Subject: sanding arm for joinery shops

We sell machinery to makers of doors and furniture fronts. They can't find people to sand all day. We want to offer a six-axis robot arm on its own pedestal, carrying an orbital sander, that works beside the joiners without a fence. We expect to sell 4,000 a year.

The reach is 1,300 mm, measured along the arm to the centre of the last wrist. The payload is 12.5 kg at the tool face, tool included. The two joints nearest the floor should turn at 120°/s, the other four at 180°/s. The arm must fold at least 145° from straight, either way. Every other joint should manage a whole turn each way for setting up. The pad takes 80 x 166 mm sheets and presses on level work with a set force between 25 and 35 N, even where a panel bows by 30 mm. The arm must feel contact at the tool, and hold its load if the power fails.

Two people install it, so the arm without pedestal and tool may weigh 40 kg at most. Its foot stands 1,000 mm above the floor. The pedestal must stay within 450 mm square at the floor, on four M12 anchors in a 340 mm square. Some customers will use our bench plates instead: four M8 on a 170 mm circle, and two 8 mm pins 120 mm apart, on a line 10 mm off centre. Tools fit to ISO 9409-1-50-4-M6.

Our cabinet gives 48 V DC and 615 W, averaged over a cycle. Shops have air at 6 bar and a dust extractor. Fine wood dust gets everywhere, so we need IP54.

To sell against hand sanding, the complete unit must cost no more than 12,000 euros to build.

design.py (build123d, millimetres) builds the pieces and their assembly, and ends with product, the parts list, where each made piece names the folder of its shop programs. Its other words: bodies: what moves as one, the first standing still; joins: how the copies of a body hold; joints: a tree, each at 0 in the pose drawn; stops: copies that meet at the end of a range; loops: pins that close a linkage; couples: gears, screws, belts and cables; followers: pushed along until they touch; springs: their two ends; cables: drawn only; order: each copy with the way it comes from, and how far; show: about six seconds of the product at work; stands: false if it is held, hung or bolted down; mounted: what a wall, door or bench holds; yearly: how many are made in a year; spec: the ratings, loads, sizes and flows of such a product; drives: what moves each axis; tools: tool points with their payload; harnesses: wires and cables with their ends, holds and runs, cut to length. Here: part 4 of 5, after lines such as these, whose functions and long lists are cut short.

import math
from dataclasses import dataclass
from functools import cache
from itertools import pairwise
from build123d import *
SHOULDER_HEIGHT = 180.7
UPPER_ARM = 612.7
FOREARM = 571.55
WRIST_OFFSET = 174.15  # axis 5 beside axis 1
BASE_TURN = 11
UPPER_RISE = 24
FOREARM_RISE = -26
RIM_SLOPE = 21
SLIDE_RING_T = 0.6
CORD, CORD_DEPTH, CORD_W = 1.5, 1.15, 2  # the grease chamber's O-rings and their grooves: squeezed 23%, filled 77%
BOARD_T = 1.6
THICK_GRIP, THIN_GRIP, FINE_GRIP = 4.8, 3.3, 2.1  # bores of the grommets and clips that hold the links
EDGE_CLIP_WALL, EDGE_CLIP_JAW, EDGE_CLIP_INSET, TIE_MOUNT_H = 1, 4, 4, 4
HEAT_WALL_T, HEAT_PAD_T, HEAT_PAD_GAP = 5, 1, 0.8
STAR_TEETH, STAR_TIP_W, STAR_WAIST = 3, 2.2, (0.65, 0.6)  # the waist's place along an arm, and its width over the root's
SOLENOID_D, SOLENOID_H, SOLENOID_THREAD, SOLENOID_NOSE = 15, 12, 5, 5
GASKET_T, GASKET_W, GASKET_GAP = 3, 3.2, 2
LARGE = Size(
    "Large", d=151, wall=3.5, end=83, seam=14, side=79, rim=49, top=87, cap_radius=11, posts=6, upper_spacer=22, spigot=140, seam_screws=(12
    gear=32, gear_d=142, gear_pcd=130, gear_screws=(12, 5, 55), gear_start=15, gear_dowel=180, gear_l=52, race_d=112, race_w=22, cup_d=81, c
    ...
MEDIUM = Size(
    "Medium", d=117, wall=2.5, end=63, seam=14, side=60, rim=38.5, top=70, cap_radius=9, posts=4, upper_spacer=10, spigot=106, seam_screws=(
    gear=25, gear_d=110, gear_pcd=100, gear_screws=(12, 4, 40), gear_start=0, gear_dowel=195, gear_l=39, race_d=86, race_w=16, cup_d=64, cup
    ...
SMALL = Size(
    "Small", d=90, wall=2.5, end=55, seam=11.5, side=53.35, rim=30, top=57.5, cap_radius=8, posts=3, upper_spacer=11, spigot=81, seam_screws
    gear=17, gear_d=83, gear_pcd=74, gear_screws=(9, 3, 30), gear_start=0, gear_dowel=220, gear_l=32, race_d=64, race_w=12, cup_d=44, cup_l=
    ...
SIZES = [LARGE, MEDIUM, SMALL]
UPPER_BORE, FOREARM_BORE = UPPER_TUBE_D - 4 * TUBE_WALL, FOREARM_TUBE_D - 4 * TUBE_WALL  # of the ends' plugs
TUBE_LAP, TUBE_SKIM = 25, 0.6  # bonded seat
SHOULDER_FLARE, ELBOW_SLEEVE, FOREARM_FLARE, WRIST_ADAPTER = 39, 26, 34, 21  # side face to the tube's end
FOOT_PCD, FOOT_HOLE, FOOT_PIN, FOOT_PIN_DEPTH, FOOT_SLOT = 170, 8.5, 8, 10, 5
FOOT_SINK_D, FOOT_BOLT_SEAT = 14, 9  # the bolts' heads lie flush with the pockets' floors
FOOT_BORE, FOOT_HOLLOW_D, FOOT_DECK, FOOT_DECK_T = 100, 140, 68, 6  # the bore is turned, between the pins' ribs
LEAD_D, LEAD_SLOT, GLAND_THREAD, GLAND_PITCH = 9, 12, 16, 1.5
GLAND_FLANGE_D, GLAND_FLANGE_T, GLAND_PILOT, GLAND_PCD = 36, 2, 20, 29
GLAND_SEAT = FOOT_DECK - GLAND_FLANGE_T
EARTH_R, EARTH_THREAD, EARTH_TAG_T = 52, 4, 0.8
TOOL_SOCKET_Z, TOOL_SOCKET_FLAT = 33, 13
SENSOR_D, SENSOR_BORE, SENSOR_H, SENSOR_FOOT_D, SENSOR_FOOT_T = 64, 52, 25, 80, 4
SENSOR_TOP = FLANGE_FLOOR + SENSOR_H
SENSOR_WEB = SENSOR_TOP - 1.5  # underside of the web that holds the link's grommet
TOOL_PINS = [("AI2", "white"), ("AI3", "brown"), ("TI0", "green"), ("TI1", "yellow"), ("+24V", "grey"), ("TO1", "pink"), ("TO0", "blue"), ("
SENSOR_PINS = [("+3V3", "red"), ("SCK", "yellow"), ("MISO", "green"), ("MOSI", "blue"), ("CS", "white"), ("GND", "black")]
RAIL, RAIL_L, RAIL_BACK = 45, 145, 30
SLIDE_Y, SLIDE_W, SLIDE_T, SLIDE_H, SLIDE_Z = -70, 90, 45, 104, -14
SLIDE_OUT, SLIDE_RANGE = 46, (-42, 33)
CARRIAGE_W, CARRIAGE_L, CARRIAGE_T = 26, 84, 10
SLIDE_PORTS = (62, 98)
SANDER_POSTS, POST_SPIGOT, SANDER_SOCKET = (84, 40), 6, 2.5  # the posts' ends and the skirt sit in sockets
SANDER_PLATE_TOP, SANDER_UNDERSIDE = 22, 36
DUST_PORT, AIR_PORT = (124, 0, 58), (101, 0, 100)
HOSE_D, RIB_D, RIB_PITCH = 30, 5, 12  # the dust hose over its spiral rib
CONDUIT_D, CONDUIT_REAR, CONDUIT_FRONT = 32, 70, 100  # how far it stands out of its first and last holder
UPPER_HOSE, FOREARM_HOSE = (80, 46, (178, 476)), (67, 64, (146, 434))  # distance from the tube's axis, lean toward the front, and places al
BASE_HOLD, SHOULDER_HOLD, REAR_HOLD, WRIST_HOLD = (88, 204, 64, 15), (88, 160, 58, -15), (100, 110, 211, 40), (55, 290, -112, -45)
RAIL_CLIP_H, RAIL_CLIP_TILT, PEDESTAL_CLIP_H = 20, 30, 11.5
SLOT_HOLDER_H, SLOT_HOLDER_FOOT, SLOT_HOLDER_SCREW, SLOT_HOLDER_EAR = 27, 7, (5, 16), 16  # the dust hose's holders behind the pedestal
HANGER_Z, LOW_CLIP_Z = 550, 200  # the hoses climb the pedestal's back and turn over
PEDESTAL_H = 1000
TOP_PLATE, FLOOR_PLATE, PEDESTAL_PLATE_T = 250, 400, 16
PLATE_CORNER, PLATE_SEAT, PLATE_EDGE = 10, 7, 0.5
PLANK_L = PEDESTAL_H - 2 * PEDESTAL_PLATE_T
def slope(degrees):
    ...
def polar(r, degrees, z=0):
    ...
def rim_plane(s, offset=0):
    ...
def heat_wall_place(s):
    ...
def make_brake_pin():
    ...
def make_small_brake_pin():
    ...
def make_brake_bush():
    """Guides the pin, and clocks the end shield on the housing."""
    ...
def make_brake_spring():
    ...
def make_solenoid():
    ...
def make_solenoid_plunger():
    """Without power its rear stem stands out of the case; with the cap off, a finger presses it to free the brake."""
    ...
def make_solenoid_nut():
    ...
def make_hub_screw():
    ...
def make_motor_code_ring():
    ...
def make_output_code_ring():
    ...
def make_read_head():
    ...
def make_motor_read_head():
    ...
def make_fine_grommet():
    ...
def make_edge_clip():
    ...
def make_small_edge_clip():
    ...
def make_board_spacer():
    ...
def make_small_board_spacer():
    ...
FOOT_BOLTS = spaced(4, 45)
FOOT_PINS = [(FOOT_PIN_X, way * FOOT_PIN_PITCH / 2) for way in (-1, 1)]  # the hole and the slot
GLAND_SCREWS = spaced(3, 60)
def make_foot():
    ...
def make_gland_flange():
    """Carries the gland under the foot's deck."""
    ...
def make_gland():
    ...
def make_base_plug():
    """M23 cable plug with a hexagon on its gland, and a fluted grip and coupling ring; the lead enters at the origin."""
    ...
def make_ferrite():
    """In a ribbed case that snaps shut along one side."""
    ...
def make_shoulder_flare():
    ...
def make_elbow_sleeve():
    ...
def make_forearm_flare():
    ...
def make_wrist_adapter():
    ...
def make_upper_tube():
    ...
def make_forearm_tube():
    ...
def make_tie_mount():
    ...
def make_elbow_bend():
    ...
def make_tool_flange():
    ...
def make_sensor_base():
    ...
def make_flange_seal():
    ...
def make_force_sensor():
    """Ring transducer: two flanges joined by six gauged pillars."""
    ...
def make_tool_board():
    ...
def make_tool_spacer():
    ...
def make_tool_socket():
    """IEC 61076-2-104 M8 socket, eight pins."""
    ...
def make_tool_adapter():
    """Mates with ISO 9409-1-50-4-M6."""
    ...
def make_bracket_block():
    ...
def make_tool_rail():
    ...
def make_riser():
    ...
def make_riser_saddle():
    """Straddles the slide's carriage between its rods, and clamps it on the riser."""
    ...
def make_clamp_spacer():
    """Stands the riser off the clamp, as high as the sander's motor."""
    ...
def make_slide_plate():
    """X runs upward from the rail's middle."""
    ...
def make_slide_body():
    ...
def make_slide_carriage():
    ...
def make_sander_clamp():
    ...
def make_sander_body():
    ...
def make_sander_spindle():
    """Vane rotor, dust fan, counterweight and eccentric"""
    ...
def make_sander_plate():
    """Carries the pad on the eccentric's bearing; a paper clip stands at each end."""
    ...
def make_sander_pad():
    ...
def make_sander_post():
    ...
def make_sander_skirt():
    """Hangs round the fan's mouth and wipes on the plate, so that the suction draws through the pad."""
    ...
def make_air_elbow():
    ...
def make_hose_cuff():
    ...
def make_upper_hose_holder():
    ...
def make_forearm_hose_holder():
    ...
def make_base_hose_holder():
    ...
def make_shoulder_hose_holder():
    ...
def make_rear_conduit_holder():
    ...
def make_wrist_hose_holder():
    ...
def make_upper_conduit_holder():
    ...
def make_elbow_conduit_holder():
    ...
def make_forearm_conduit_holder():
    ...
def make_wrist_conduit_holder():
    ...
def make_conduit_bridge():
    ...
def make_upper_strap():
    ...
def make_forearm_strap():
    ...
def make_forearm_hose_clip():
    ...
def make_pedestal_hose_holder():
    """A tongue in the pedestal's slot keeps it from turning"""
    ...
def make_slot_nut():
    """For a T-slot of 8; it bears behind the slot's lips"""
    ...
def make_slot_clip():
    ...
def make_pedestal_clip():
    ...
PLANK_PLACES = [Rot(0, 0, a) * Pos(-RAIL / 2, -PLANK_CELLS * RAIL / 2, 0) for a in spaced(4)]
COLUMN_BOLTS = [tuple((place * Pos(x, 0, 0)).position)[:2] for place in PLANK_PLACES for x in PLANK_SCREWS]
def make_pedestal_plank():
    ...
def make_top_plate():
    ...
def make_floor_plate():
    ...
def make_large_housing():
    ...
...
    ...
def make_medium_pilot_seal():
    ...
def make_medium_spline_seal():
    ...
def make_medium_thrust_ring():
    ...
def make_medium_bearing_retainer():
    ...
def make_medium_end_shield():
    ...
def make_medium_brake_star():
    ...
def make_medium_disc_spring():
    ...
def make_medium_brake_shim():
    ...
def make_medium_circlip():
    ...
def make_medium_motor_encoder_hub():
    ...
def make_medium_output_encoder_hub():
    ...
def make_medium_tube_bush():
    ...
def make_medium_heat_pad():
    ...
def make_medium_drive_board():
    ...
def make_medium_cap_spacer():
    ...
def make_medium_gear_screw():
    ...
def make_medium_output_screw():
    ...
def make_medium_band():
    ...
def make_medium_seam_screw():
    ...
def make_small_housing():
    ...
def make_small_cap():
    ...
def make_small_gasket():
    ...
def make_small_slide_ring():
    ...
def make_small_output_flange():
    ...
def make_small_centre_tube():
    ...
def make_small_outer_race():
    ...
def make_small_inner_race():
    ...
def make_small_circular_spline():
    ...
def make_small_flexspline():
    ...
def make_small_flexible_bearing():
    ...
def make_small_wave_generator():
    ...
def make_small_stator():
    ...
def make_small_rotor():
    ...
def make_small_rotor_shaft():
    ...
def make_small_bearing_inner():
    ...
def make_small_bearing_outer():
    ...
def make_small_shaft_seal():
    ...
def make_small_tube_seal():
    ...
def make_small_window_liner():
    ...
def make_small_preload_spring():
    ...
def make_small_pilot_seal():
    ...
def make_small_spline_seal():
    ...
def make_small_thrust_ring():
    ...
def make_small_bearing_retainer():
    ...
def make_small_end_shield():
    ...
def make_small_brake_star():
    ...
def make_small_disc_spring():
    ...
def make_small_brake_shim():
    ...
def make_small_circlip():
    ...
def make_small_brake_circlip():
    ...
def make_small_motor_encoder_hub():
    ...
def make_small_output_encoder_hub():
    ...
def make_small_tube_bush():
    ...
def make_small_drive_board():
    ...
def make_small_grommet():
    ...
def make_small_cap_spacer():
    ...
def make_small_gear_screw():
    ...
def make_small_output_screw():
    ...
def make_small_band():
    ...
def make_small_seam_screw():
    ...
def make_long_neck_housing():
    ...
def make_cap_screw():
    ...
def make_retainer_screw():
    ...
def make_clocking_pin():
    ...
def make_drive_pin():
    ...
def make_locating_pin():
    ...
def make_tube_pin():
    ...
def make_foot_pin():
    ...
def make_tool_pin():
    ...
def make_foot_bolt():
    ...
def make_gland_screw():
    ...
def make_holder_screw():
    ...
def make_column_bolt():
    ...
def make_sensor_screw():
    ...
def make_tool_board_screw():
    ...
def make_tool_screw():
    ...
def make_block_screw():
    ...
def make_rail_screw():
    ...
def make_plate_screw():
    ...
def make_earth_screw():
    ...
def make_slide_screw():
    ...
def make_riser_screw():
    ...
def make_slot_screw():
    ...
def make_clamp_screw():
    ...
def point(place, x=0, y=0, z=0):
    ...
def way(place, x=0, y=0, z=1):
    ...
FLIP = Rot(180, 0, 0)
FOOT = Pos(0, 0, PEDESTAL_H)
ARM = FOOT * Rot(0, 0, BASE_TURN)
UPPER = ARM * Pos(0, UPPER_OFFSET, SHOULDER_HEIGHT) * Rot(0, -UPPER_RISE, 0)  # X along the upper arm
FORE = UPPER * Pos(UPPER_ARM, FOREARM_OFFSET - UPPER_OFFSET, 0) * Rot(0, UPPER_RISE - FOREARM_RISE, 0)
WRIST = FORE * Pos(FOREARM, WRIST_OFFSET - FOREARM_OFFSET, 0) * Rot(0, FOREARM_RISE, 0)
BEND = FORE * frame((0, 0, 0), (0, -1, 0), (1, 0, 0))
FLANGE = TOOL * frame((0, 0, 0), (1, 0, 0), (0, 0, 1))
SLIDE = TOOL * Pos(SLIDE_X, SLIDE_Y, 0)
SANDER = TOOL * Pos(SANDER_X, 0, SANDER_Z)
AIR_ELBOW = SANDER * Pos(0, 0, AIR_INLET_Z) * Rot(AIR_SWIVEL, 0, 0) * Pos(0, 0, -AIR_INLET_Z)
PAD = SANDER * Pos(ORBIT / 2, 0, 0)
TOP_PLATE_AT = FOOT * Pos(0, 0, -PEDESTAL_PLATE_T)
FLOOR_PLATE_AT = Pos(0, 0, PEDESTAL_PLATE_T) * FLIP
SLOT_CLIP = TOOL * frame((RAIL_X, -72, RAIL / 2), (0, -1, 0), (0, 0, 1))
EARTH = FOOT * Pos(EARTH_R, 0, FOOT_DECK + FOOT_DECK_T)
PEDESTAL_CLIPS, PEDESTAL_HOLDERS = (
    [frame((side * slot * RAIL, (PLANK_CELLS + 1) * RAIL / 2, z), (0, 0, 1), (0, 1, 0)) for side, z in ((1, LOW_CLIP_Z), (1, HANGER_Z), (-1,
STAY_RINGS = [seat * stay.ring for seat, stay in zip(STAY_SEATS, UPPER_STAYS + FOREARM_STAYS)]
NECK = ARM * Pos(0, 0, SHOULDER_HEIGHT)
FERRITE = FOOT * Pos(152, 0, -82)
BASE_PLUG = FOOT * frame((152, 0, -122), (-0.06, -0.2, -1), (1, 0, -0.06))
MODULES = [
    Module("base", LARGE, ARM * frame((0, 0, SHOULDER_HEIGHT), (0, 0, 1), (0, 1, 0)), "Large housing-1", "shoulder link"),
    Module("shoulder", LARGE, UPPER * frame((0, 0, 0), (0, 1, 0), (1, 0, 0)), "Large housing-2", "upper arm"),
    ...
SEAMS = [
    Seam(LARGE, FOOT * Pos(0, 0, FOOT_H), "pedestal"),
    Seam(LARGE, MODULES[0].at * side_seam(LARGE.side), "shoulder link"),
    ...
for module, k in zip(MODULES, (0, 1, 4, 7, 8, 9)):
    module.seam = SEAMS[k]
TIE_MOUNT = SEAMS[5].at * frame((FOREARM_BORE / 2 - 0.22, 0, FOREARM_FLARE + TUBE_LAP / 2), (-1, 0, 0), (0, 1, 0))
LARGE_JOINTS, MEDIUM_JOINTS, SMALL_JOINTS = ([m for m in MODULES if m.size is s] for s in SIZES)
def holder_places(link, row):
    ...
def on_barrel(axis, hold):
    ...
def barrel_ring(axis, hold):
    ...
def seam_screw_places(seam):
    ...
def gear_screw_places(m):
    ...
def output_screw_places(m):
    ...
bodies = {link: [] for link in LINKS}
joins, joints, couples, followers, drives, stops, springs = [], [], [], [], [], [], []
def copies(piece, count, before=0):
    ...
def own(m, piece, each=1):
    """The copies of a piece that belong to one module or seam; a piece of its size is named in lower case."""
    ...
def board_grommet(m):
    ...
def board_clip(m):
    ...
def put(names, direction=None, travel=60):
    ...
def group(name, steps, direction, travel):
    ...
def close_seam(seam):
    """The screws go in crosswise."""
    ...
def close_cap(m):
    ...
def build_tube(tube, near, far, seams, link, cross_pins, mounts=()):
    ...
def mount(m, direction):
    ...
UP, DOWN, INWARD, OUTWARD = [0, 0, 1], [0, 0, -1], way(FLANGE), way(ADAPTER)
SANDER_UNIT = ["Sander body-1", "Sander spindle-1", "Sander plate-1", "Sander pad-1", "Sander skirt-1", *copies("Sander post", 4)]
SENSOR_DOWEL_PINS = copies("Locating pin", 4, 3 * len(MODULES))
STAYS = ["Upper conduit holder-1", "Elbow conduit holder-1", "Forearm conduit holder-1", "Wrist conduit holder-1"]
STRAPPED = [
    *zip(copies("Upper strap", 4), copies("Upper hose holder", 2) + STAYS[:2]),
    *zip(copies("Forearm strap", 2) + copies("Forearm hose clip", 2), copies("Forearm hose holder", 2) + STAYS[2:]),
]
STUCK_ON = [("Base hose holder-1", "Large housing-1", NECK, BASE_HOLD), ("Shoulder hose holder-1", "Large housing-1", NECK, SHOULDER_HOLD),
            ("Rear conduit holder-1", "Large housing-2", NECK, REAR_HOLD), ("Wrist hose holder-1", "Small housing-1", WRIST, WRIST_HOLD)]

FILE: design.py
flange_steps = [
    put("Tool flange-1"), put(SENSOR_DOWEL_PINS[:2], INWARD), put(copies("Tool spacer", 3), INWARD), put("Tool board-1", INWARD), put(copies("Tool board screw", 3), INWARD),
    put("Force sensor-1", INWARD), put(copies("Sensor screw", 6), INWARD), put("Tool socket-1", UP),
    *group("sensor base", [put("Sensor base-1"), put(SENSOR_DOWEL_PINS[2:], OUTWARD), put("Flange seal-1", OUTWARD), put("Fine grommet-2", OUTWARD)], INWARD, 40), put(copies("Sensor screw", 6, 6), INWARD),
]
bracket_steps = [
    put("Tool pin-1", OUTWARD), put("Tool adapter-1", OUTWARD), put(copies("Tool screw", 4), OUTWARD),
    put("Bracket block-1", OUTWARD), put(copies("Block screw", 2), OUTWARD),
    *group("rail", [put("Tool rail-1"), put("Slide plate-1", OUTWARD), put(copies("Plate screw", 2), INWARD, 70)], OUTWARD, 80), put(copies("Rail screw", 2), OUTWARD, 70),
    put(["Slide body-1", "Slide carriage-1"], OUTWARD), put(copies("Slide screw", 4), OUTWARD, 70),
    *({"put": [saddle], "path": [[0, 0, CARRIAGE_T + 1], [-60, 0, 0]]} for saddle in copies("Riser saddle", 2)),
    put("Riser-1", DOWN), put("Clamp spacer-1", DOWN), put("Sander clamp-1", DOWN), put(copies("Riser screw", 2), DOWN, 80),
    put(SANDER_UNIT, DOWN), put("Clamp screw-1", [0, 1, 0]), put("Hose cuff-1", INWARD), put("Air elbow-1", INWARD), put("Slot clip-1", way(SLOT_CLIP), 100),
]
order = [
    put("Pedestal plank-1"), *(put(f"Pedestal plank-{k}", UP, PLANK_L) for k in (2, 3, 4)), put("Floor plate-1", DOWN), put(copies("Column bolt", 8), DOWN),
    *(put(copy, UP, PLANK_L) for copy in copies("Slot nut", 3) + copies("Pedestal clip", 3)), put(copies("Pedestal hose holder", 3), [0, 1, 0]), put(copies("Slot screw", 3), [0, 1, 0]),
    put("Top plate-1", UP), put(copies("Column bolt", 8, 8), UP), put(copies("Foot pin", 2), UP),
    *group("foot", [put("Foot-1"), put("Gland flange-1", DOWN, 90), put(copies("Gland screw", 3), DOWN, 90), put("Gland-1", DOWN, 90), put("Earth screw-1", UP)], UP, 40),
    put(copies("Foot bolt", 4), UP, 110), put("Ferrite-1", [1, 0, 0]), put("Base plug-1", [1, 0, 0]),
    *mount(MODULES[0], UP), *close_seam(SEAMS[0]),
    *mount(MODULES[1], way(SEAMS[1].at)), *close_seam(SEAMS[1]),
    *build_tube("Upper tube-1", "Shoulder flare-1", "Elbow sleeve-1", SEAMS[2:4], UPPER, copies("Tube pin", 2)), *close_seam(SEAMS[2]),
    *mount(MODULES[2], way(SEAMS[3].at, z=-1)), *close_seam(SEAMS[3]),
    put("Elbow bend-1", way(SEAMS[4].at, z=-1), 40), *close_seam(SEAMS[4]),
    *build_tube("Forearm tube-1", "Forearm flare-1", "Wrist adapter-1", SEAMS[5:7], FORE, copies("Tube pin", 2, 2), ["Tie mount-1"]), *close_seam(SEAMS[5]),
    *mount(MODULES[3], way(SEAMS[6].at, z=-1)), *close_seam(SEAMS[6]),
    *mount(MODULES[4], way(SEAMS[7].at, z=-1)), *close_seam(SEAMS[7]),
    *mount(MODULES[5], way(SEAMS[8].at, z=-1)), *close_seam(SEAMS[8]),
    *group("tool flange", flange_steps, OUTWARD, 40), *close_seam(SEAMS[9]),
    *(step for m in MODULES for step in close_cap(m)),
    *bracket_steps,
    *(step for strap, clip in STRAPPED for step in ({"put": [strap], "in_place": "wound"}, put(clip, UP))),
    *(put(names, way(at, 1, 0, 0)) for k, at in enumerate(STAY_RINGS[2:]) for names in (f"Conduit bridge-{k + 1}", copies("Holder screw", 2, 2 * k))),
    *(put(copy, way(on_barrel(axis, hold), 1, 0, 0), 12) for copy, _, axis, hold in STUCK_ON),
]

bodies["pedestal"] += [copy for piece in ("Pedestal hose holder", "Slot nut", "Slot screw", "Pedestal clip") for copy in copies(piece, 3)]
bodies["shoulder link"] += ["Base hose holder-1", "Shoulder hose holder-1"]
bodies["upper arm"] += ["Rear conduit holder-1"]
bodies["forearm"] += ["Elbow bend-1", "Wrist hose holder-1", *copies("Conduit bridge", 2), *copies("Holder screw", 4)]
bodies["tool"] += [
    "Tool flange-1", "Tool socket-1", "Tool board-1", "Force sensor-1", "Sensor base-1", "Flange seal-1", "Tool adapter-1", "Tool pin-1", "Bracket block-1", "Tool rail-1",
    "Slide plate-1", "Slide body-1", "Slot clip-1", "Fine grommet-2", *copies("Tool spacer", 3), *copies("Tool board screw", 3), *copies("Sensor screw", 12), *copies("Tool screw", 4),
    *copies("Block screw", 2), *copies("Rail screw", 2), *copies("Plate screw", 2), *copies("Slide screw", 4), *SENSOR_DOWEL_PINS]
bodies["sander"] = ["Slide carriage-1", "Riser-1", "Clamp spacer-1", "Sander clamp-1", "Clamp screw-1", "Sander body-1", "Air elbow-1", "Hose cuff-1",
                    "Sander skirt-1", *copies("Riser saddle", 2), *copies("Riser screw", 2)]
bodies["spindle"] = ["Sander spindle-1"]
bodies["pad"] = ["Sander plate-1", "Sander pad-1"]
for strap, clip in STRAPPED:
    link, tube = ("upper arm", "Upper tube-1") if strap.startswith("Upper") else ("forearm", "Forearm tube-1")
    bodies[link] += [strap, clip]
    joins.append([strap, tube, "tie" if "strap" in strap else "clamp"])
joins += [[copy, housing, "glue"] for copy, housing, *_ in STUCK_ON] + [[clip, "Pedestal plank-3", "clamp"] for clip in copies("Pedestal clip", 3)]
joins += [["Sander body-1", "Sander clamp-1", "clamp"], ["Hose cuff-1", "Sander body-1", "press"], ["Sander skirt-1", "Sander body-1", "press"],
          ["Slot clip-1", "Tool rail-1", "clamp"], *([pin, "Top plate-1", "press"] for pin in copies("Foot pin", 2)),
          *([pin, seat, "press"] for pin, seat in zip(SENSOR_DOWEL_PINS, ["Tool flange-1"] * 2 + ["Sensor base-1"] * 2))]
joints += [
    {"name": "air slide", "type": "slide", "on": "tool", "moves": "sander", "at": point(SLIDE), "axis": UP, "range": list(SLIDE_RANGE)},
    {"name": "spindle", "type": "hinge", "on": "sander", "moves": "spindle", "at": point(SANDER, z=100), "axis": UP},
    {"name": "pad", "type": "hinge", "on": "spindle", "moves": "pad", "at": point(PAD, z=24), "axis": UP},
]
stops += [{"joint": "air slide", "at": at, "between": ["Slide carriage-1", "Slide body-1"]} for at in SLIDE_RANGE]
# The four rubber posts keep the orbiting pad from turning: the bend of each runs round with the eccentric, like a parallel crank
loops = []
for k, (post, at) in enumerate(zip(copies("Sander post", 4), GridLocations(*SANDER_POSTS, 2, 2)), 1):
    bodies[f"post {k}"] = [post]
    joints.append({"name": f"post {k}", "type": "hinge", "on": "sander", "moves": f"post {k}", "at": point(SANDER * at, z=SANDER_UNDERSIDE), "axis": UP, "flexes": post})
    loops.append({"between": [f"post {k}", "pad"], "at": point(PAD * at, z=SANDER_PLATE_TOP), "axis": UP})
drives += [
    {"joint": "air slide", "by": ["Slide body-1", "Slide carriage-1"], "rated": 100, "peak": 120, "speed": 300},
    {"joint": "spindle", "by": ["Sander body-1", "Sander spindle-1"], "rated": 0.2, "peak": 0.4, "speed": 60000},
]


def reach(dx, dy, dz, turn=0, roll=0):
    """Joint angles that shift the wrist by so much, with the pad turned about the upright and rolled from level."""
    x, y, z = (WRIST.position - FOOT.position) + Vector(dx, dy, dz - SHOULDER_HEIGHT)
    out = math.sqrt(x * x + y * y - WRIST_OFFSET**2)
    span, rise = math.hypot(out, z), math.atan2(z, out)
    corner = lambda near, far: math.acos((near**2 + span**2 - far**2) / (2 * near * span))
    base = math.degrees(math.atan2(y, x) - math.atan2(WRIST_OFFSET, out)) - BASE_TURN
    upper = math.degrees(rise + corner(UPPER_ARM, FOREARM)) - UPPER_RISE
    fore = math.degrees(rise - corner(FOREARM, UPPER_ARM)) - FOREARM_RISE
    return {m.name: round(a, 1) for m, a in zip(MODULES, (base, -upper, upper - fore, -fore, turn - base, roll))}


STROKES = [
    (reach(0, -350, 0), 0, 0.7), (reach(0, -700, 0), 0, 0.7), (reach(-250, -700, 0), 0, 0.6), (reach(-250, -350, 0), 0, 0.7), (reach(-250, 0, 0), 0, 0.7),
    (reach(-300, 40, 160, 30), -40, 0.8), (reach(-300, 170, -20, 0, -30), 0, 0.8), (reach(-40, 170, -20, 0, -30), 0, 0.8), (reach(0, 0, 0), 0, 0.7),
]
show = [{"move": {**pose, "air slide": lift, "spindle": 1080 * (k + 1)}, "seconds": seconds} for k, (pose, lift, seconds) in enumerate(STROKES)]


# ================================================================ wiring
# The control box is left out. Its breaker lets 18 A pass without end and 45 A for 3 s, which shoulder and elbow need at full torque and speed.
# Its stop circuit slows the arm on the motors and then cuts the supply; without power every brake pin springs up into its star.
# 48 V: base lead, then from board to board through the centre tubes, on two wires a pole, with the RS-485 pair beside them. The lead's earth core ends on a screw in the foot.
# A time-lag fuse stands wherever the wire gets thinner: 10 A on the elbow's board for the wrists, 2 A on the last wrist's for the tool.
# On each drive board: 48 V to the motor's bridge (J3), 5 V from a step-down converter for each channel's read heads (0.2 and 0.06 A), 3.3 V to the controller and to the monitor that checks it,
# and 12 V 1 A, which the monitor can cut, to gate driver and solenoid (J4).
# On the tool board: 24 V 1 A to the tool socket (J2), 3.3 V to the force sensor (J3).
# Air, from valves by the control box that the stop circuit also shuts: one hose at 6 bar to the sander and two to the slide, inside the conduit.
# The slide's air is set to 0.1 to 1.1 bar, which with the sander's weight presses the pad on with 22 to 42 N.
FUSED, GUARDED = "+48V_FUSED", "+12V_GUARDED"
LINK_PINS, TOOL_LINK_PINS = ["+48V", "GND", "BUS_A", "+48V", "GND", "BUS_B"], ["+48V", "GND", "BUS_A", "BUS_B"]
OUTLET_PINS = {LARGE: LINK_PINS, MEDIUM: [FUSED, "GND", "BUS_A", FUSED, "GND", "BUS_B"], SMALL: ["+48V", "GND", "BUS_A", FUSED, "+48V", "GND", "BUS_B", "GND"]}
SIX_PINS, WRIST_PINS, TOOL_FEED_PINS = (1, 2, 3, 4, 5, 6), (1, 2, 3, 5, 6, 7), (4, 8, 3, 7)
# From the base outward: gauge, amps in a wire without end, and the outlet and its pins that the link starts from
LINK_WIRES = [(16, 9, LARGE, SIX_PINS), (16, 9, LARGE, SIX_PINS), (16, 9, LARGE, SIX_PINS), (20, 5, MEDIUM, SIX_PINS),
              (20, 4, SMALL, WRIST_PINS), (20, 2.2, SMALL, WRIST_PINS), (24, 0.7, SMALL, TOOL_FEED_PINS)]


def socket(m, name):
    """A centre plug's housing goes on after its wires are through the tube."""
    sockets = m.size.sockets
    return {"board": own(m, "drive board")[0], "ref": f"J{list(sockets).index(name) + 1}", "out": way(m.at, *polar(1, sockets[name][2])),
            "keyed": "each lead reaches only its own socket", "fitted_in_place": name == "centre"}


def link_wires(k, a, b):
    gauge, amps, outlet, pins = LINK_WIRES[k]
    nets, kind = TOOL_LINK_PINS if pins is TOOL_FEED_PINS else LINK_PINS, "PTFE flex"
    cores = {"+48V": (f"AWG{gauge} {kind} red", amps), "GND": (f"AWG{gauge} {kind} black", amps), "BUS_A": (f"AWG26 {kind} white", 0.05), "BUS_B": (f"AWG26 {kind} blue", 0.05)}
    return [[f"{FUSED}>{net}" if OUTLET_PINS[outlet][start - 1] == FUSED else net, f"{a}.{start}", f"{b}.{end}", *cores[net]] for end, (start, net) in enumerate(zip(pins, nets), 1)]


def centre_way(m):
    """From the board down through the tube."""
    s = m.size
    return [point(m.at, z=z) for z in (0, -s.end - s.out_floor - 2)]


def side_way(m):
    """From the board's notch down and out through the window."""
    s = m.size
    return [point(m.at, *at) for at in (polar(s.board_r - 1, s.notch_angle, s.star + 4), polar(s.board_r - 1, s.notch_angle / 3, 10), (s.r + 2, 0, 4))]


def link(k, name, near, far, route, after, **holds):
    """route: the stretches from plug to plug, each with its length, its points and the hold or plug that it ends at."""
    return {"name": f"{name} link", "after": after, "ends": {"a": near, "b": far}, "holds": holds, "runs": [{"via": ["a", *route, "b"], "cover": "twisted"}], "wires": link_wires(k, "a", "b")}


def centre_hold(m, after):
    return {"by": board_grommet(m), "at": point(m.at, z=m.size.board + BOARD_T / 2), "along": way(m.at), "after": after}


def side_hold(m):
    return {"by": board_clip(m), "at": point(m.clip(), y=(THIN_GRIP if m.size is SMALL else THICK_GRIP) / 2 + EDGE_CLIP_WALL + 0.2), "along": way(m.at)}


def taped(copy, seam, length, bore, grip):
    """A hold on the bore of a tube's end."""
    return {"by": "tape", "on": copy, "at": point(seam.at, (bore - grip) / 2 - 0.2, 0, length + TUBE_LAP / 2), "along": way(seam.at)}


def motor_leads(m):
    s, k = m.size, SIZES.index(m.size)
    turned_to, z = m.at * Rot(0, 0, s.lead_angle), s.motor_top + s.end_turns / 2
    stator_end = {"on": own(m, "stator")[0], "by": "lead", "at": point(turned_to, s.stator_d / 2 - 2.5, 0, z), "out": way(turned_to, 1, 0, 0), "row": way(turned_to, 0, 1, 0)}
    gauge, amps = (14, 16, 20)[k], s.winding[1]
    return {"name": f"{m.name} motor leads", "after": own(m, "stator")[0], "ends": {"motor": stator_end, "board": {**socket(m, "motor"), "after": f"@{m.name} board"}},
            "runs": [["motor", MOTOR_LEAD_LENGTHS[k], point(turned_to, s.board_r - 4, 0, s.deck + 4), point(turned_to, s.board_r - 4, 0, s.board), "board"]],
            "wires": [[phase, f"motor.{pin}", f"board.{pin}", f"AWG{gauge} PTFE {colour}", amps] for pin, (phase, colour) in enumerate(zip("UVW", ("red", "white", "black")), 1)]}


def solenoid_leads(m):
    place = m.brake(m.size.board_top) * Rot(0, 0, m.size.coil_heading)
    coil = {"on": own(m, "Solenoid")[0], "by": "lead", "at": point(place, SOLENOID_D / 2, 0, 10), "out": way(place, 1, 0, 0), "row": way(place, 0, 1, 0)}
    return {"name": f"{m.name} solenoid leads", "after": own(m, "Solenoid nut")[0], "ends": {"coil": coil, "board": {"board": own(m, "drive board")[0], "ref": "J4"}}, "runs": [["coil", SOLENOID_LEAD_LENGTH, "board"]],
            "wires": [[GUARDED, "coil.1", "board.1", "AWG28 PTFE red", 0.5], ["BRAKE", "coil.2", "board.2", "AWG28 PTFE black", 0.5]]}


def flange_leads(name, unit, at, out, ref, pins, length):
    return {"name": name, "after": unit, "ends": {"unit": {"on": unit, "by": "lead", "at": point(FLANGE, *at), "out": way(FLANGE, *out), "row": way(FLANGE, 0, 1, 0), "pitch": 0.8},
                                                  "board": {"board": "Tool board-1", "ref": ref}},
            "runs": [["unit", length, "board"]],
            "wires": [[net, f"unit.{pin}", f"board.{pin}", f"AWG28 PTFE {colour}", 1 if len(pins) == 8 and net in ("+24V", "GND") else 0.1] for pin, (net, colour) in enumerate(pins, 1)]}


MOTOR_LEAD_LENGTHS, SOLENOID_LEAD_LENGTH = [72, 65, 60], 15
CENTRE_TAIL, SIDE_TAIL = {LARGE: 35, MEDIUM: 24, SMALL: 22}, {LARGE: 34, MEDIUM: 28, SMALL: 24}  # from a plug to its first hold
BASE, SHOULDER, ELBOW, WRIST_1, WRIST_2, WRIST_3 = MODULES
harnesses = [
    {"name": "base lead", "after": "@foot",
     "ends": {"plug": {"on": "Base plug-1", "by": "mould", "at": point(BASE_PLUG, z=30), "out": way(BASE_PLUG, z=-1)},
              "strip": {"by": "strip", "at": point(FOOT, z=GLAND_SEAT - 4), "along": UP},  # the jacket ends in the gland, and the cores' slack winds loosely up the centre tube
              "earth": {"on": "Earth screw-1", "by": "ring M4", "at": point(EARTH), "out": [-1, 0, 0], "row": UP, "fitted_in_place": True},
              "board": {**socket(BASE, "centre"), "after": "@base joint"}},
     "holds": {"grip": {"by": "Base plug-1", "at": point(BASE_PLUG, z=8), "along": way(BASE_PLUG)},
               "ferrite": {"by": "Ferrite-1", "at": point(FERRITE), "along": UP}, "gland": {"by": "Gland-1", "at": point(FOOT, z=GLAND_SEAT - 9), "along": UP},
               "centre": centre_hold(BASE, "@base joint")},
     "runs": [["plug", 22, "grip", 48, "ferrite", 268, point(FOOT, 145, 0, -12), point(FOOT, 105, 0, 6), point(FOOT, 45, 0, 6), point(FOOT, 10, 0, 17), "gland", 5, "strip"],
              ["strip", 64, *(point(FOOT, x, 0, FOOT_DECK + z) for x, z in ((3, 15), (12, 17), (28, 11))), "earth"],
              ["strip", 208, *centre_way(BASE)[::-1], "centre", CENTRE_TAIL[LARGE], "board"]],
     "cables": [{"kind": "5x1.5 cable with a screened pair", "d": LEAD_D, "from": "plug", "to": "strip",
                 "cores": [*([net, str(pin), str(pin), wire.split()[-1] + " 0.14 mm2" * ("BUS" in net), amps] for pin, (net, _, _, wire, amps) in enumerate(link_wires(0, "", ""), 1)),
                           ["PE", "7", "7", "green-yellow", 0]]}],
     "wires": [*link_wires(0, "strip", "board"), ["PE", "strip.7", "earth.1", "1.5 mm2 green-yellow"]]},
    link(1, "shoulder", socket(BASE, "side"), socket(SHOULDER, "centre"), [SIDE_TAIL[LARGE], "side", 222, *side_way(BASE), *centre_way(SHOULDER)[::-1], "centre", CENTRE_TAIL[LARGE]],
         "@shoulder joint", side=side_hold(BASE), centre=centre_hold(SHOULDER, "@shoulder joint")),
    link(2, "upper arm", {**socket(SHOULDER, "side"), "after": "@upper tube"}, {**socket(ELBOW, "side"), "after": "@elbow joint"},
         [SIDE_TAIL[LARGE], "shoulder", 140, *side_way(SHOULDER), "flare", 400, "sleeve", 130, *side_way(ELBOW)[::-1], "elbow", SIDE_TAIL[MEDIUM]],
         "Elbow sleeve-1", shoulder=side_hold(SHOULDER), elbow=side_hold(ELBOW),
         flare=taped("Shoulder flare-1", SEAMS[2], SHOULDER_FLARE, UPPER_BORE, THICK_GRIP), sleeve=taped("Elbow sleeve-1", SEAMS[3], ELBOW_SLEEVE, UPPER_BORE, THICK_GRIP)),
    link(3, "forearm", {**socket(ELBOW, "centre"), "after": "@forearm tube"}, {**socket(WRIST_1, "side"), "after": "@wrist 1 joint"},
         [CENTRE_TAIL[MEDIUM], "centre", 285, *centre_way(ELBOW), point(BEND, 18, 0, -18), "flare", 400, "adapter", 118, *side_way(WRIST_1)[::-1], "side", SIDE_TAIL[SMALL]],
         "Wrist adapter-1", centre=centre_hold(ELBOW, "@forearm tube"), side=side_hold(WRIST_1), adapter=taped("Wrist adapter-1", SEAMS[6], WRIST_ADAPTER, FOREARM_BORE, THIN_GRIP),
         flare={"tie": "Tie mount-1", "at": point(TIE_MOUNT, z=TIE_MOUNT_H + THIN_GRIP / 2 + 0.2), "along": way(SEAMS[5].at)}),
    *(link(k, far.name, socket(near, "centre"), socket(far, "side"), [CENTRE_TAIL[SMALL], "centre", length, *centre_way(near), *side_way(far)[::-1], "side", SIDE_TAIL[SMALL]],
           f"@{far.name} joint", centre=centre_hold(near, f"@{far.name} joint"), side=side_hold(far)) for k, near, far, length in ((4, WRIST_1, WRIST_2, 175), (5, WRIST_2, WRIST_3, 160))),
    link(6, "tool", {**socket(WRIST_3, "centre"), "after": "@tool flange"}, {"board": "Tool board-1", "ref": "J1"}, [CENTRE_TAIL[SMALL], "centre", 117, *centre_way(WRIST_3), "base", 8],
         "Force sensor-1", centre=centre_hold(WRIST_3, "@tool flange"), base={"by": "Fine grommet-2", "at": point(FLANGE, z=SENSOR_WEB + BOARD_T / 2), "along": INWARD}),
    *map(motor_leads, MODULES), *map(solenoid_leads, MODULES),
    flange_leads("tool socket leads", "Tool socket-1", (SMALL.r - 7, 0, TOOL_SOCKET_Z), (-1, 0, 0), "J2", TOOL_PINS, 27),
    flange_leads("force sensor leads", "Force sensor-1", polar(SENSOR_BORE / 2, 150, SENSOR_TOP - 5), polar(-1, 150), "J3", SENSOR_PINS, 22),
]


def ring_hold(copy, at):
    return {"by": copy, "at": point(at), "along": way(at)}


def led(*points):
    return [point(ARM, *at) for at in points]


def slide_port(k):
    return {"on": "Slide body-1", "by": "fitting", "at": point(SLIDE, SLIDE_T / 2, -SLIDE_W / 2 - 5, SLIDE_Z + SLIDE_PORTS[k]), "out": way(SLIDE, 1, 0, 0)}


ON_FLOOR = 18
# Base, shoulder, elbow and wrists each have a loop of the air hoses to themselves, which is held at both ends and lies behind the arm
# Behind the pedestal the hoses go on along the floor to the valves and the extractor
harnesses += [
    {"name": "air hoses",
     "ends": {"valves": {"by": "open", "at": [RAIL, 450, ON_FLOOR], "out": [0, -1, 0]}, "down": slide_port(1), "up": slide_port(0),
              "sander": {"on": "Air elbow-1", "by": "fitting", "at": point(AIR_ELBOW, *AIR_PORT), "out": way(AIR_ELBOW)}},
     "holds": {**{f"p{k}": ring_hold(f"Pedestal clip-{k}", at * Pos(PEDESTAL_CLIP_H, 0, 0)) for k, at in enumerate(PEDESTAL_CLIPS, 1)},
               **{name: ring_hold(copy, barrel_ring(axis, hold)) for name, (copy, _, axis, hold) in zip(("base", "shoulder", "u0", "wrist"), STUCK_ON)},
               **{name: ring_hold(copy, at) for name, copy, at in zip(("u1", "u2", "f1", "f2"), STAYS, STAY_RINGS)},
               "rear": {"at": point(barrel_ring(NECK, REAR_HOLD), z=CONDUIT_REAR), "along": way(barrel_ring(NECK, REAR_HOLD))},
               "mouth": {"at": point(STAY_RINGS[3], z=CONDUIT_FRONT), "along": way(STAY_RINGS[3])},
               "fork": ring_hold("Slot clip-1", SLOT_CLIP * Pos(RAIL_CLIP_H, 0, 0) * Rot(0, -RAIL_CLIP_TILT, 0))},
     "runs": [{"via": ["valves", 425, "p1", HANGER_Z - LOW_CLIP_Z, "p2", 148, [0, 124, 600], "p3",
                       1550, [-55, 140, 300], [-110, 230, 180], [-170, 300, 380], [-160, 230, 950], "base", 115, *led((-88, 15, 182)), "shoulder",
                       1040, *led((-90, 145, 240), (-170, 350, 60), (-190, 500, 50), (-155, 380, 215)), "rear"], "cover": "braid"},
              {"via": ["rear", CONDUIT_REAR, "u0", 144, "u1", 388, "u2", 650, point(STAY_RINGS[1], 15, 0, 210), point(STAY_RINGS[2], 30, 0, -205), "f1", 420, "f2", CONDUIT_FRONT, "mouth"], "cover": "conduit 24"},
              ["mouth", 1075, [1180, 400, 1240], [1240, 580, 1110], [1080, 560, 1000], [930, 440, 985], "sander"],
              ["mouth", 210, [1110, 280, 1240], [1110, 260, 1150], "wrist", 900, [950, 330, 1125], [945, 470, 1110], [880, 560, 1060], "fork"],
              ["fork", 105, "down"], ["fork", 72, "up"]],
     "cables": [{"kind": "black PU air hose", "d": 8, "from": "valves", "to": "sander"}, *({"kind": "white PU air hose", "d": 4, "from": "valves", "to": port} for port in ("down", "up"))]},
]
# The dust hose has the slack that sanding needs, and is taken off for whole turns of the joints.
# The link that carries each of its stretches, and the place and heading at which the stretch starts
DUST_WAY = [
    ("pedestal", Pos(), (2 * RAIL, 450, ON_FLOOR), (0, -1, 0)), ("pedestal", Pos(), (2 * RAIL, 220, 42), (0, -1, 0.3)),
    *(("pedestal", at, (SLOT_HOLDER_H, 0, 0), (0, 0, up)) for at, up in zip(PEDESTAL_HOLDERS, (1, 1, -1))),
    ("shoulder link", ARM, (-85, 290, -850), (-0.25, 1, 0)), ("shoulder link", ARM, (-125, 420, -450), (0, 0, 1)), ("upper arm", ARM, (-120, 330, 130), (0, -0.7, 1)),
    ("upper arm", ARM, (-45, 140, 278), (1, -0.6, 0.05)),
    *(("upper arm", at, (UPPER_HOSE[0], 0, 0), (0, 0, 1)) for at in holder_places(UPPER, UPPER_HOSE)),
    ("upper arm", ARM, (473, 85, 542), (0.3, -0.3, 1)), ("forearm", ARM, (520, 45, 586), (1, -0.7, 0)), ("forearm", ARM, (630, -25, 490), (0.6, -0.2, -0.85)),
    *(("forearm", at, (FOREARM_HOSE[0], 0, 0), (0, 0, 1)) for at in holder_places(FORE, FOREARM_HOSE)),
    ("wrist 1 link", ARM, (1120, -50, 180), (1, 0.1, -0.55)), ("wrist 1 link", ARM, (1255, 0, 96), (1, 0.45, -0.85)), ("wrist 1 link", ARM, (1356, 90, -52), (0.15, 0.4, -1)),
    ("wrist 1 link", ARM, (1240, 150, -160), (-1, 0.15, -0.12)), ("sander", SANDER, DUST_PORT, (-1, 0, 0)),
]


def ribbed_hose(course, per_turn=3):
    """Antistatic suction hose, bought by the metre: its wall, and the rib that winds round it. Only drawn"""
    stations = [(body, Vector(point(place, *at)), Vector(way(place, *heading))) for body, place, at, heading in course]
    wall, rib, outward, radius = [], [], Vector(1, 0, 0), (HOSE_D - RIB_D) / 2
    for (body, start, leaving), (_, end, arriving) in pairwise(stations):
        handle = (end - start).length / 3 / math.cos(math.radians(leaving.get_angle(arriving)) / 4) ** 2
        stretch = Bezier(start, start + leaving * handle, end - arriving * handle, end)
        steps = per_turn * round(stretch.length / RIB_PITCH)
        for k in range(steps):
            at, along = stretch @ (k / steps), stretch % (k / steps)
            outward = (outward - along * outward.dot(along)).normalized().rotate(Axis((0, 0, 0), along), 360 / per_turn)
            rib.append((body, at + outward * radius, along * RIB_PITCH + along.cross(outward) * math.tau * radius))
            if k % (5 * per_turn) == 0 or k == steps - 1:
                wall.append((body, at, along))
    listed = lambda vector: [round(v, 2) for v in vector]
    return [{"d": d, "finish": finish, "through": [[body, listed(at), listed(heading.normalized())] for body, at, heading in line]}
            for d, finish, line in ((2 * radius, "black rubber", wall + stations[-1:]), (RIB_D, "#3c3c3c plastic", rib))]


cables = ribbed_hose(DUST_WAY)

if __name__ == "__main__":
    floor_plate = make_floor_plate()
    pedestal_plank = make_pedestal_plank()
    top_plate = make_top_plate()
    column_bolt = make_column_bolt()
    foot = make_foot()
    foot_pin = make_foot_pin()
    foot_bolt = make_foot_bolt()
    gland_flange = make_gland_flange()
    gland_screw = make_gland_screw()
    gland = make_gland()
    earth_screw = make_earth_screw()
    ferrite = make_ferrite()
    base_plug = make_base_plug()
    large_housing = make_large_housing()
    large_cap = make_large_cap()
    large_gasket = make_large_gasket()

    large_slide_ring = make_large_slide_ring()
    large_output_flange = make_large_output_flange()
    large_centre_tube = make_large_centre_tube()
    large_outer_race = make_large_outer_race()
    large_inner_race = make_large_inner_race()
    large_circular_spline = make_large_circular_spline()
    large_flexspline = make_large_flexspline()
    large_flexible_bearing = make_large_flexible_bearing()
    large_wave_generator = make_large_wave_generator()
    large_stator = make_large_stator()
    large_rotor = make_large_rotor()
    large_rotor_shaft = make_large_rotor_shaft()
    large_bearing_inner = make_large_bearing_inner()
    large_bearing_outer = make_large_bearing_outer()
    large_shaft_seal = make_large_shaft_seal()
    large_tube_seal = make_large_tube_seal()
    large_window_liner = make_large_window_liner()
    large_preload_spring = make_large_preload_spring()
    large_pilot_seal = make_large_pilot_seal()
    large_spline_seal = make_large_spline_seal()
    large_thrust_ring = make_large_thrust_ring()
    large_bearing_retainer = make_large_bearing_retainer()
    large_end_shield = make_large_end_shield()
    large_brake_star = make_large_brake_star()
    large_disc_spring = make_large_disc_spring()
    large_brake_shim = make_large_brake_shim()
    large_circlip = make_large_circlip()
    large_motor_encoder_hub = make_large_motor_encoder_hub()
    large_output_encoder_hub = make_large_output_encoder_hub()
    large_tube_bush = make_large_tube_bush()
    large_heat_pad = make_large_heat_pad()
    large_drive_board = make_large_drive_board()
    large_grommet = make_large_grommet()
    large_cap_spacer = make_large_cap_spacer()
    large_gear_screw = make_large_gear_screw()
    large_output_screw = make_large_output_screw()
    large_band = make_large_band()
    large_seam_screw = make_large_seam_screw()
    medium_housing = make_medium_housing()
    medium_cap = make_medium_cap()
    medium_gasket = make_medium_gasket()
    medium_slide_ring = make_medium_slide_ring()
    medium_output_flange = make_medium_output_flange()
    medium_centre_tube = make_medium_centre_tube()
    medium_outer_race = make_medium_outer_race()
    medium_inner_race = make_medium_inner_race()
    medium_circular_spline = make_medium_circular_spline()
    medium_flexspline = make_medium_flexspline()
    medium_flexible_bearing = make_medium_flexible_bearing()
    medium_wave_generator = make_medium_wave_generator()
    medium_stator = make_medium_stator()
    medium_rotor = make_medium_rotor()
    medium_rotor_shaft = make_medium_rotor_shaft()
    medium_bearing_inner = make_medium_bearing_inner()
    medium_bearing_outer = make_medium_bearing_outer()
    medium_shaft_seal = make_medium_shaft_seal()
    medium_tube_seal = make_medium_tube_seal()
    medium_window_liner = make_medium_window_liner()
    medium_preload_spring = make_medium_preload_spring()
    medium_pilot_seal = make_medium_pilot_seal()
    medium_spline_seal = make_medium_spline_seal()
    medium_thrust_ring = make_medium_thrust_ring()
    medium_bearing_retainer = make_medium_bearing_retainer()
    medium_end_shield = make_medium_end_shield()
    medium_brake_star = make_medium_brake_star()
    medium_disc_spring = make_medium_disc_spring()
    medium_brake_shim = make_medium_brake_shim()
    medium_circlip = make_medium_circlip()
    medium_motor_encoder_hub = make_medium_motor_encoder_hub()
    medium_output_encoder_hub = make_medium_output_encoder_hub()
    medium_tube_bush = make_medium_tube_bush()
    medium_heat_pad = make_medium_heat_pad()
    medium_drive_board = make_medium_drive_board()
    medium_cap_spacer = make_medium_cap_spacer()
    medium_gear_screw = make_medium_gear_screw()
    medium_output_screw = make_medium_output_screw()
    medium_band = make_medium_band()
    medium_seam_screw = make_medium_seam_screw()
    small_housing = make_small_housing()
    small_cap = make_small_cap()
    small_gasket = make_small_gasket()
    small_slide_ring = make_small_slide_ring()
    small_output_flange = make_small_output_flange()
    small_centre_tube = make_small_centre_tube()
    small_outer_race = make_small_outer_race()
    small_inner_race = make_small_inner_race()
    small_circular_spline = make_small_circular_spline()
    small_flexspline = make_small_flexspline()
    small_flexible_bearing = make_small_flexible_bearing()
    small_wave_generator = make_small_wave_generator()
    small_stator = make_small_stator()
    small_rotor = make_small_rotor()
    small_rotor_shaft = make_small_rotor_shaft()
    small_bearing_inner = make_small_bearing_inner()
    small_bearing_outer = make_small_bearing_outer()
    small_shaft_seal = make_small_shaft_seal()
    small_tube_seal = make_small_tube_seal()
    small_window_liner = make_small_window_liner()
    small_preload_spring = make_small_preload_spring()
    small_pilot_seal = make_small_pilot_seal()
    small_spline_seal = make_small_spline_seal()
    small_thrust_ring = make_small_thrust_ring()
    small_bearing_retainer = make_small_bearing_retainer()
    small_end_shield = make_small_end_shield()
    small_brake_star = make_small_brake_star()
    small_disc_spring = make_small_disc_spring()
    small_brake_shim = make_small_brake_shim()
    small_circlip = make_small_circlip()
    small_brake_circlip = make_small_brake_circlip()
    small_motor_encoder_hub = make_small_motor_encoder_hub()
    small_output_encoder_hub = make_small_output_encoder_hub()
    small_tube_bush = make_small_tube_bush()
    small_drive_board = make_small_drive_board()
    small_grommet = make_small_grommet()
    small_cap_spacer = make_small_cap_spacer()
    small_gear_screw = make_small_gear_screw()
    small_output_screw = make_small_output_screw()
    small_band = make_small_band()
    small_seam_screw = make_small_seam_screw()
    long_neck_housing = make_long_neck_housing()
    brake_spring = make_brake_spring()
    brake_pin = make_brake_pin()
    small_brake_pin = make_small_brake_pin()
    solenoid = make_solenoid()
    solenoid_plunger = make_solenoid_plunger()
    solenoid_nut = make_solenoid_nut()
    retainer_screw = make_retainer_screw()
    brake_bush = make_brake_bush()
    read_head = make_read_head()
    motor_read_head = make_motor_read_head()
    motor_code_ring = make_motor_code_ring()
    output_code_ring = make_output_code_ring()
    hub_screw = make_hub_screw()
    locating_pin = make_locating_pin()
    tube_pin = make_tube_pin()
    small_board_spacer = make_small_board_spacer()
    board_spacer = make_board_spacer()
    cap_screw = make_cap_screw()
    drive_pin = make_drive_pin()
    clocking_pin = make_clocking_pin()
    shoulder_flare = make_shoulder_flare()
    upper_tube = make_upper_tube()
    elbow_sleeve = make_elbow_sleeve()
    elbow_bend = make_elbow_bend()
    forearm_flare = make_forearm_flare()
    forearm_tube = make_forearm_tube()
    wrist_adapter = make_wrist_adapter()
    tie_mount = make_tie_mount()
    fine_grommet = make_fine_grommet()
    edge_clip = make_edge_clip()
    small_edge_clip = make_small_edge_clip()
    tool_flange = make_tool_flange()
    sensor_base = make_sensor_base()
    flange_seal = make_flange_seal()
    force_sensor = make_force_sensor()
    sensor_screw = make_sensor_screw()
    tool_board = make_tool_board()
    tool_spacer = make_tool_spacer()
    tool_board_screw = make_tool_board_screw()
    tool_socket = make_tool_socket()
    tool_adapter = make_tool_adapter()
    tool_pin = make_tool_pin()
    tool_screw = make_tool_screw()
    bracket_block = make_bracket_block()
    block_screw = make_block_screw()
    tool_rail = make_tool_rail()
    rail_screw = make_rail_screw()
    slide_plate = make_slide_plate()
    plate_screw = make_plate_screw()
    slide_body = make_slide_body()
    slide_screw = make_slide_screw()
    slide_carriage = make_slide_carriage()
    riser_saddle = make_riser_saddle()
    riser = make_riser()
    clamp_spacer = make_clamp_spacer()
    sander_clamp = make_sander_clamp()
    riser_screw = make_riser_screw()
    clamp_screw = make_clamp_screw()
    sander_body = make_sander_body()
    sander_spindle = make_sander_spindle()
    sander_plate = make_sander_plate()
    sander_pad = make_sander_pad()
    sander_post = make_sander_post()
    sander_skirt = make_sander_skirt()
    slot_clip = make_slot_clip()
    air_elbow = make_air_elbow()
    hose_cuff = make_hose_cuff()
    upper_strap = make_upper_strap()
    forearm_strap = make_forearm_strap()
    forearm_hose_clip = make_forearm_hose_clip()
    upper_hose_holder = make_upper_hose_holder()
    upper_conduit_holder = make_upper_conduit_holder()
    forearm_hose_holder = make_forearm_hose_holder()
    forearm_conduit_holder = make_forearm_conduit_holder()
    conduit_bridge = make_conduit_bridge()
    holder_screw = make_holder_screw()
    elbow_conduit_holder = make_elbow_conduit_holder()
    wrist_conduit_holder = make_wrist_conduit_holder()
    base_hose_holder = make_base_hose_holder()
    shoulder_hose_holder = make_shoulder_hose_holder()
    rear_conduit_holder = make_rear_conduit_holder()
    wrist_hose_holder = make_wrist_hose_holder()
    pedestal_clip = make_pedestal_clip()
    pedestal_hose_holder = make_pedestal_hose_holder()
    slot_nut = make_slot_nut()
    slot_screw = make_slot_screw()
    assembly = Compound(children=[
        FLOOR_PLATE_AT * floor_plate,  # Floor plate-1
        *[Pos(0, 0, PEDESTAL_PLATE_T) * at * pedestal_plank for at in PLANK_PLACES],  # Pedestal plank
        TOP_PLATE_AT * top_plate,  # Top plate-1
        *[Pos(x, y, z) * turn * column_bolt for z, turn in ((PEDESTAL_PLATE_T - PLATE_SEAT, FLIP), (PEDESTAL_H - PEDESTAL_PLATE_T + PLATE_SEAT, Pos())) for x, y in COLUMN_BOLTS],  # Column bolt
        FOOT * foot,  # Foot-1
        *[FOOT * Pos(x, y, -13) * foot_pin for x, y in FOOT_PINS],  # Foot pin
        *[FOOT * Pos(polar(FOOT_PCD / 2, a, FOOT_BOLT_SEAT)) * foot_bolt for a in FOOT_BOLTS],  # Foot bolt
        FOOT * Pos(0, 0, FOOT_DECK) * gland_flange,  # Gland flange-1
        *[FOOT * Pos(polar(GLAND_PCD / 2, a, GLAND_SEAT)) * FLIP * gland_screw for a in GLAND_SCREWS],  # Gland screw
        FOOT * Pos(0, 0, GLAND_SEAT) * FLIP * gland,  # Gland-1
        EARTH * Pos(0, 0, EARTH_TAG_T) * earth_screw,  # Earth screw-1
        FERRITE * ferrite,  # Ferrite-1
        BASE_PLUG * base_plug,  # Base plug-1
        *[m.at * large_housing for m in LARGE_JOINTS],  # Large housing
        *[m.at * large_cap for m in LARGE_JOINTS],  # Large cap
        *[m.at * rim_plane(LARGE, (GASKET_GAP - GASKET_T) / 2).location * Pos(GASKET_GAP / 2 * slope(RIM_SLOPE), 0, 0) * large_gasket for m in LARGE_JOINTS],  # Large gasket
        *[m.output(z=-LARGE.end - SLIDE_RING_T) * large_slide_ring for m in LARGE_JOINTS],  # Large slide ring
        *[m.output() * large_output_flange for m in LARGE_JOINTS],  # Large output flange
        *[m.output() * large_centre_tube for m in LARGE_JOINTS],  # Large centre tube
        *[m.at * large_outer_race for m in LARGE_JOINTS],  # Large outer race
        *[m.output() * large_inner_race for m in LARGE_JOINTS],  # Large inner race
        *[m.at * large_circular_spline for m in LARGE_JOINTS],  # Large circular spline
        *[m.output() * large_flexspline for m in LARGE_JOINTS],  # Large flexspline
        *[m.at * large_flexible_bearing for m in LARGE_JOINTS],  # Large flexible bearing
        *[m.at * large_wave_generator for m in LARGE_JOINTS],  # Large wave generator
        *[m.at * large_stator for m in LARGE_JOINTS],  # Large stator
        *[m.at * large_rotor for m in LARGE_JOINTS],  # Large rotor
        *[m.at * large_rotor_shaft for m in LARGE_JOINTS],  # Large rotor shaft
        *[m.z(z) * large_bearing_inner for m in LARGE_JOINTS for z in (LARGE.front_bearing, LARGE.rear_bearing)],  # Large bearing inner
        *[m.z(z) * large_bearing_outer for m in LARGE_JOINTS for z in (LARGE.front_bearing, LARGE.rear_bearing)],  # Large bearing outer
        *[m.z(LARGE.seal) * large_shaft_seal for m in LARGE_JOINTS],  # Large shaft seal
        *[m.z(LARGE.skirt) * large_tube_seal for m in LARGE_JOINTS],  # Large tube seal
        *[m.at * large_window_liner for m in LARGE_JOINTS],  # Large window liner
        *[m.z(LARGE.preload) * large_preload_spring for m in LARGE_JOINTS],  # Large preload spring
        *[m.output(z=LARGE.pilot_seal) * large_pilot_seal for m in LARGE_JOINTS],  # Large pilot seal
        *[m.z(LARGE.web - CORD_DEPTH / 2) * large_spline_seal for m in LARGE_JOINTS],  # Large spline seal
        *[m.z(LARGE.shield_top) * large_thrust_ring for m in LARGE_JOINTS],  # Large thrust ring
        *[m.z(LARGE.shield_top) * large_bearing_retainer for m in LARGE_JOINTS],  # Large bearing retainer
        *[m.z(LARGE.deck) * large_end_shield for m in LARGE_JOINTS],  # Large end shield
        *[m.z(LARGE.star) * Rot(0, 0, LARGE.brake_angle + 180 / STAR_TEETH) * large_brake_star for m in LARGE_JOINTS],  # Large brake star
        *[m.z(LARGE.star_top + LARGE.disc[-1]) * turn * large_disc_spring for m in LARGE_JOINTS for turn in (FLIP, Pos())],  # Large disc spring
        *[m.z(LARGE.shim) * large_brake_shim for m in LARGE_JOINTS],  # Large brake shim
        *[m.z(z) * large_circlip for m in LARGE_JOINTS for z in (LARGE.nose_clip, LARGE.clip)],  # Large circlip
        *[m.hubs() * large_motor_encoder_hub for m in LARGE_JOINTS],  # Large motor encoder hub
        *[m.hubs() * large_output_encoder_hub for m in LARGE_JOINTS],  # Large output encoder hub
        *[m.output(z=-LARGE.end - LARGE.out_floor) * large_tube_bush for m in LARGE_JOINTS],  # Large tube bush
        *[m.z(LARGE.board - HEAT_PAD_GAP / 2) * heat_wall_place(LARGE) * large_heat_pad for m in LARGE_JOINTS],  # Large heat pad
        *[m.z(LARGE.board) * large_drive_board for m in LARGE_JOINTS],  # Large drive board
        *[m.z(LARGE.board) * large_grommet for m in LARGE_JOINTS],  # Large grommet
        *[at * large_cap_spacer for m in LARGE_JOINTS for at in m.posts(LARGE.board_top)],  # Large cap spacer
        *[at * large_gear_screw for m in LARGE_JOINTS for at in gear_screw_places(m)],  # Large gear screw
        *[at * large_output_screw for m in LARGE_JOINTS for at in output_screw_places(m)],  # Large output screw
        *[seam.at * large_band for seam in SEAMS if seam.size is LARGE],  # Large band
        *[at * large_seam_screw for seam in SEAMS if seam.size is LARGE for at in seam_screw_places(seam)],  # Large seam screw
        *[m.at * medium_housing for m in MEDIUM_JOINTS],  # Medium housing
        *[m.at * medium_cap for m in MEDIUM_JOINTS],  # Medium cap
        *[m.at * rim_plane(MEDIUM, (GASKET_GAP - GASKET_T) / 2).location * Pos(GASKET_GAP / 2 * slope(RIM_SLOPE), 0, 0) * medium_gasket for m in MEDIUM_JOINTS],  # Medium gasket
        *[m.output(z=-MEDIUM.end - SLIDE_RING_T) * medium_slide_ring for m in MEDIUM_JOINTS],  # Medium slide ring
        *[m.output() * medium_output_flange for m in MEDIUM_JOINTS],  # Medium output flange
        *[m.output() * medium_centre_tube for m in MEDIUM_JOINTS],  # Medium centre tube
        *[m.at * medium_outer_race for m in MEDIUM_JOINTS],  # Medium outer race
        *[m.output() * medium_inner_race for m in MEDIUM_JOINTS],  # Medium inner race
        *[m.at * medium_circular_spline for m in MEDIUM_JOINTS],  # Medium circular spline
        *[m.output() * medium_flexspline for m in MEDIUM_JOINTS],  # Medium flexspline
        *[m.at * medium_flexible_bearing for m in MEDIUM_JOINTS],  # Medium flexible bearing
        *[m.at * medium_wave_generator for m in MEDIUM_JOINTS],  # Medium wave generator
        *[m.at * medium_stator for m in MEDIUM_JOINTS],  # Medium stator
        *[m.at * medium_rotor for m in MEDIUM_JOINTS],  # Medium rotor
        *[m.at * medium_rotor_shaft for m in MEDIUM_JOINTS],  # Medium rotor shaft
        *[m.z(z) * medium_bearing_inner for m in MEDIUM_JOINTS for z in (MEDIUM.front_bearing, MEDIUM.rear_bearing)],  # Medium bearing inner
        *[m.z(z) * medium_bearing_outer for m in MEDIUM_JOINTS for z in (MEDIUM.front_bearing, MEDIUM.rear_bearing)],  # Medium bearing outer
        *[m.z(MEDIUM.seal) * medium_shaft_seal for m in MEDIUM_JOINTS],  # Medium shaft seal
        *[m.z(MEDIUM.skirt) * medium_tube_seal for m in MEDIUM_JOINTS],  # Medium tube seal
        *[m.at * medium_window_liner for m in MEDIUM_JOINTS],  # Medium window liner
        *[m.z(MEDIUM.preload) * medium_preload_spring for m in MEDIUM_JOINTS],  # Medium preload spring
        *[m.output(z=MEDIUM.pilot_seal) * medium_pilot_seal for m in MEDIUM_JOINTS],  # Medium pilot seal
        *[m.z(MEDIUM.web - CORD_DEPTH / 2) * medium_spline_seal for m in MEDIUM_JOINTS],  # Medium spline seal
        *[m.z(MEDIUM.shield_top) * medium_thrust_ring for m in MEDIUM_JOINTS],  # Medium thrust ring
        *[m.z(MEDIUM.shield_top) * medium_bearing_retainer for m in MEDIUM_JOINTS],  # Medium bearing retainer
        *[m.z(MEDIUM.deck) * medium_end_shield for m in MEDIUM_JOINTS],  # Medium end shield
        *[m.z(MEDIUM.star) * Rot(0, 0, MEDIUM.brake_angle + 180 / STAR_TEETH) * medium_brake_star for m in MEDIUM_JOINTS],  # Medium brake star
        *[m.z(MEDIUM.star_top + MEDIUM.disc[-1]) * turn * medium_disc_spring for m in MEDIUM_JOINTS for turn in (FLIP, Pos())],  # Medium disc spring
        *[m.z(MEDIUM.shim) * medium_brake_shim for m in MEDIUM_JOINTS],  # Medium brake shim
        *[m.z(z) * medium_circlip for m in MEDIUM_JOINTS for z in (MEDIUM.nose_clip, MEDIUM.clip)],  # Medium circlip
        *[m.hubs() * medium_motor_encoder_hub for m in MEDIUM_JOINTS],  # Medium motor encoder hub
        *[m.hubs() * medium_output_encoder_hub for m in MEDIUM_JOINTS],  # Medium output encoder hub
        *[m.output(z=-MEDIUM.end - MEDIUM.out_floor) * medium_tube_bush for m in MEDIUM_JOINTS],  # Medium tube bush
        *[m.z(MEDIUM.board - HEAT_PAD_GAP / 2) * heat_wall_place(MEDIUM) * medium_heat_pad for m in MEDIUM_JOINTS],  # Medium heat pad
        *[m.z(MEDIUM.board) * medium_drive_board for m in MEDIUM_JOINTS],  # Medium drive board
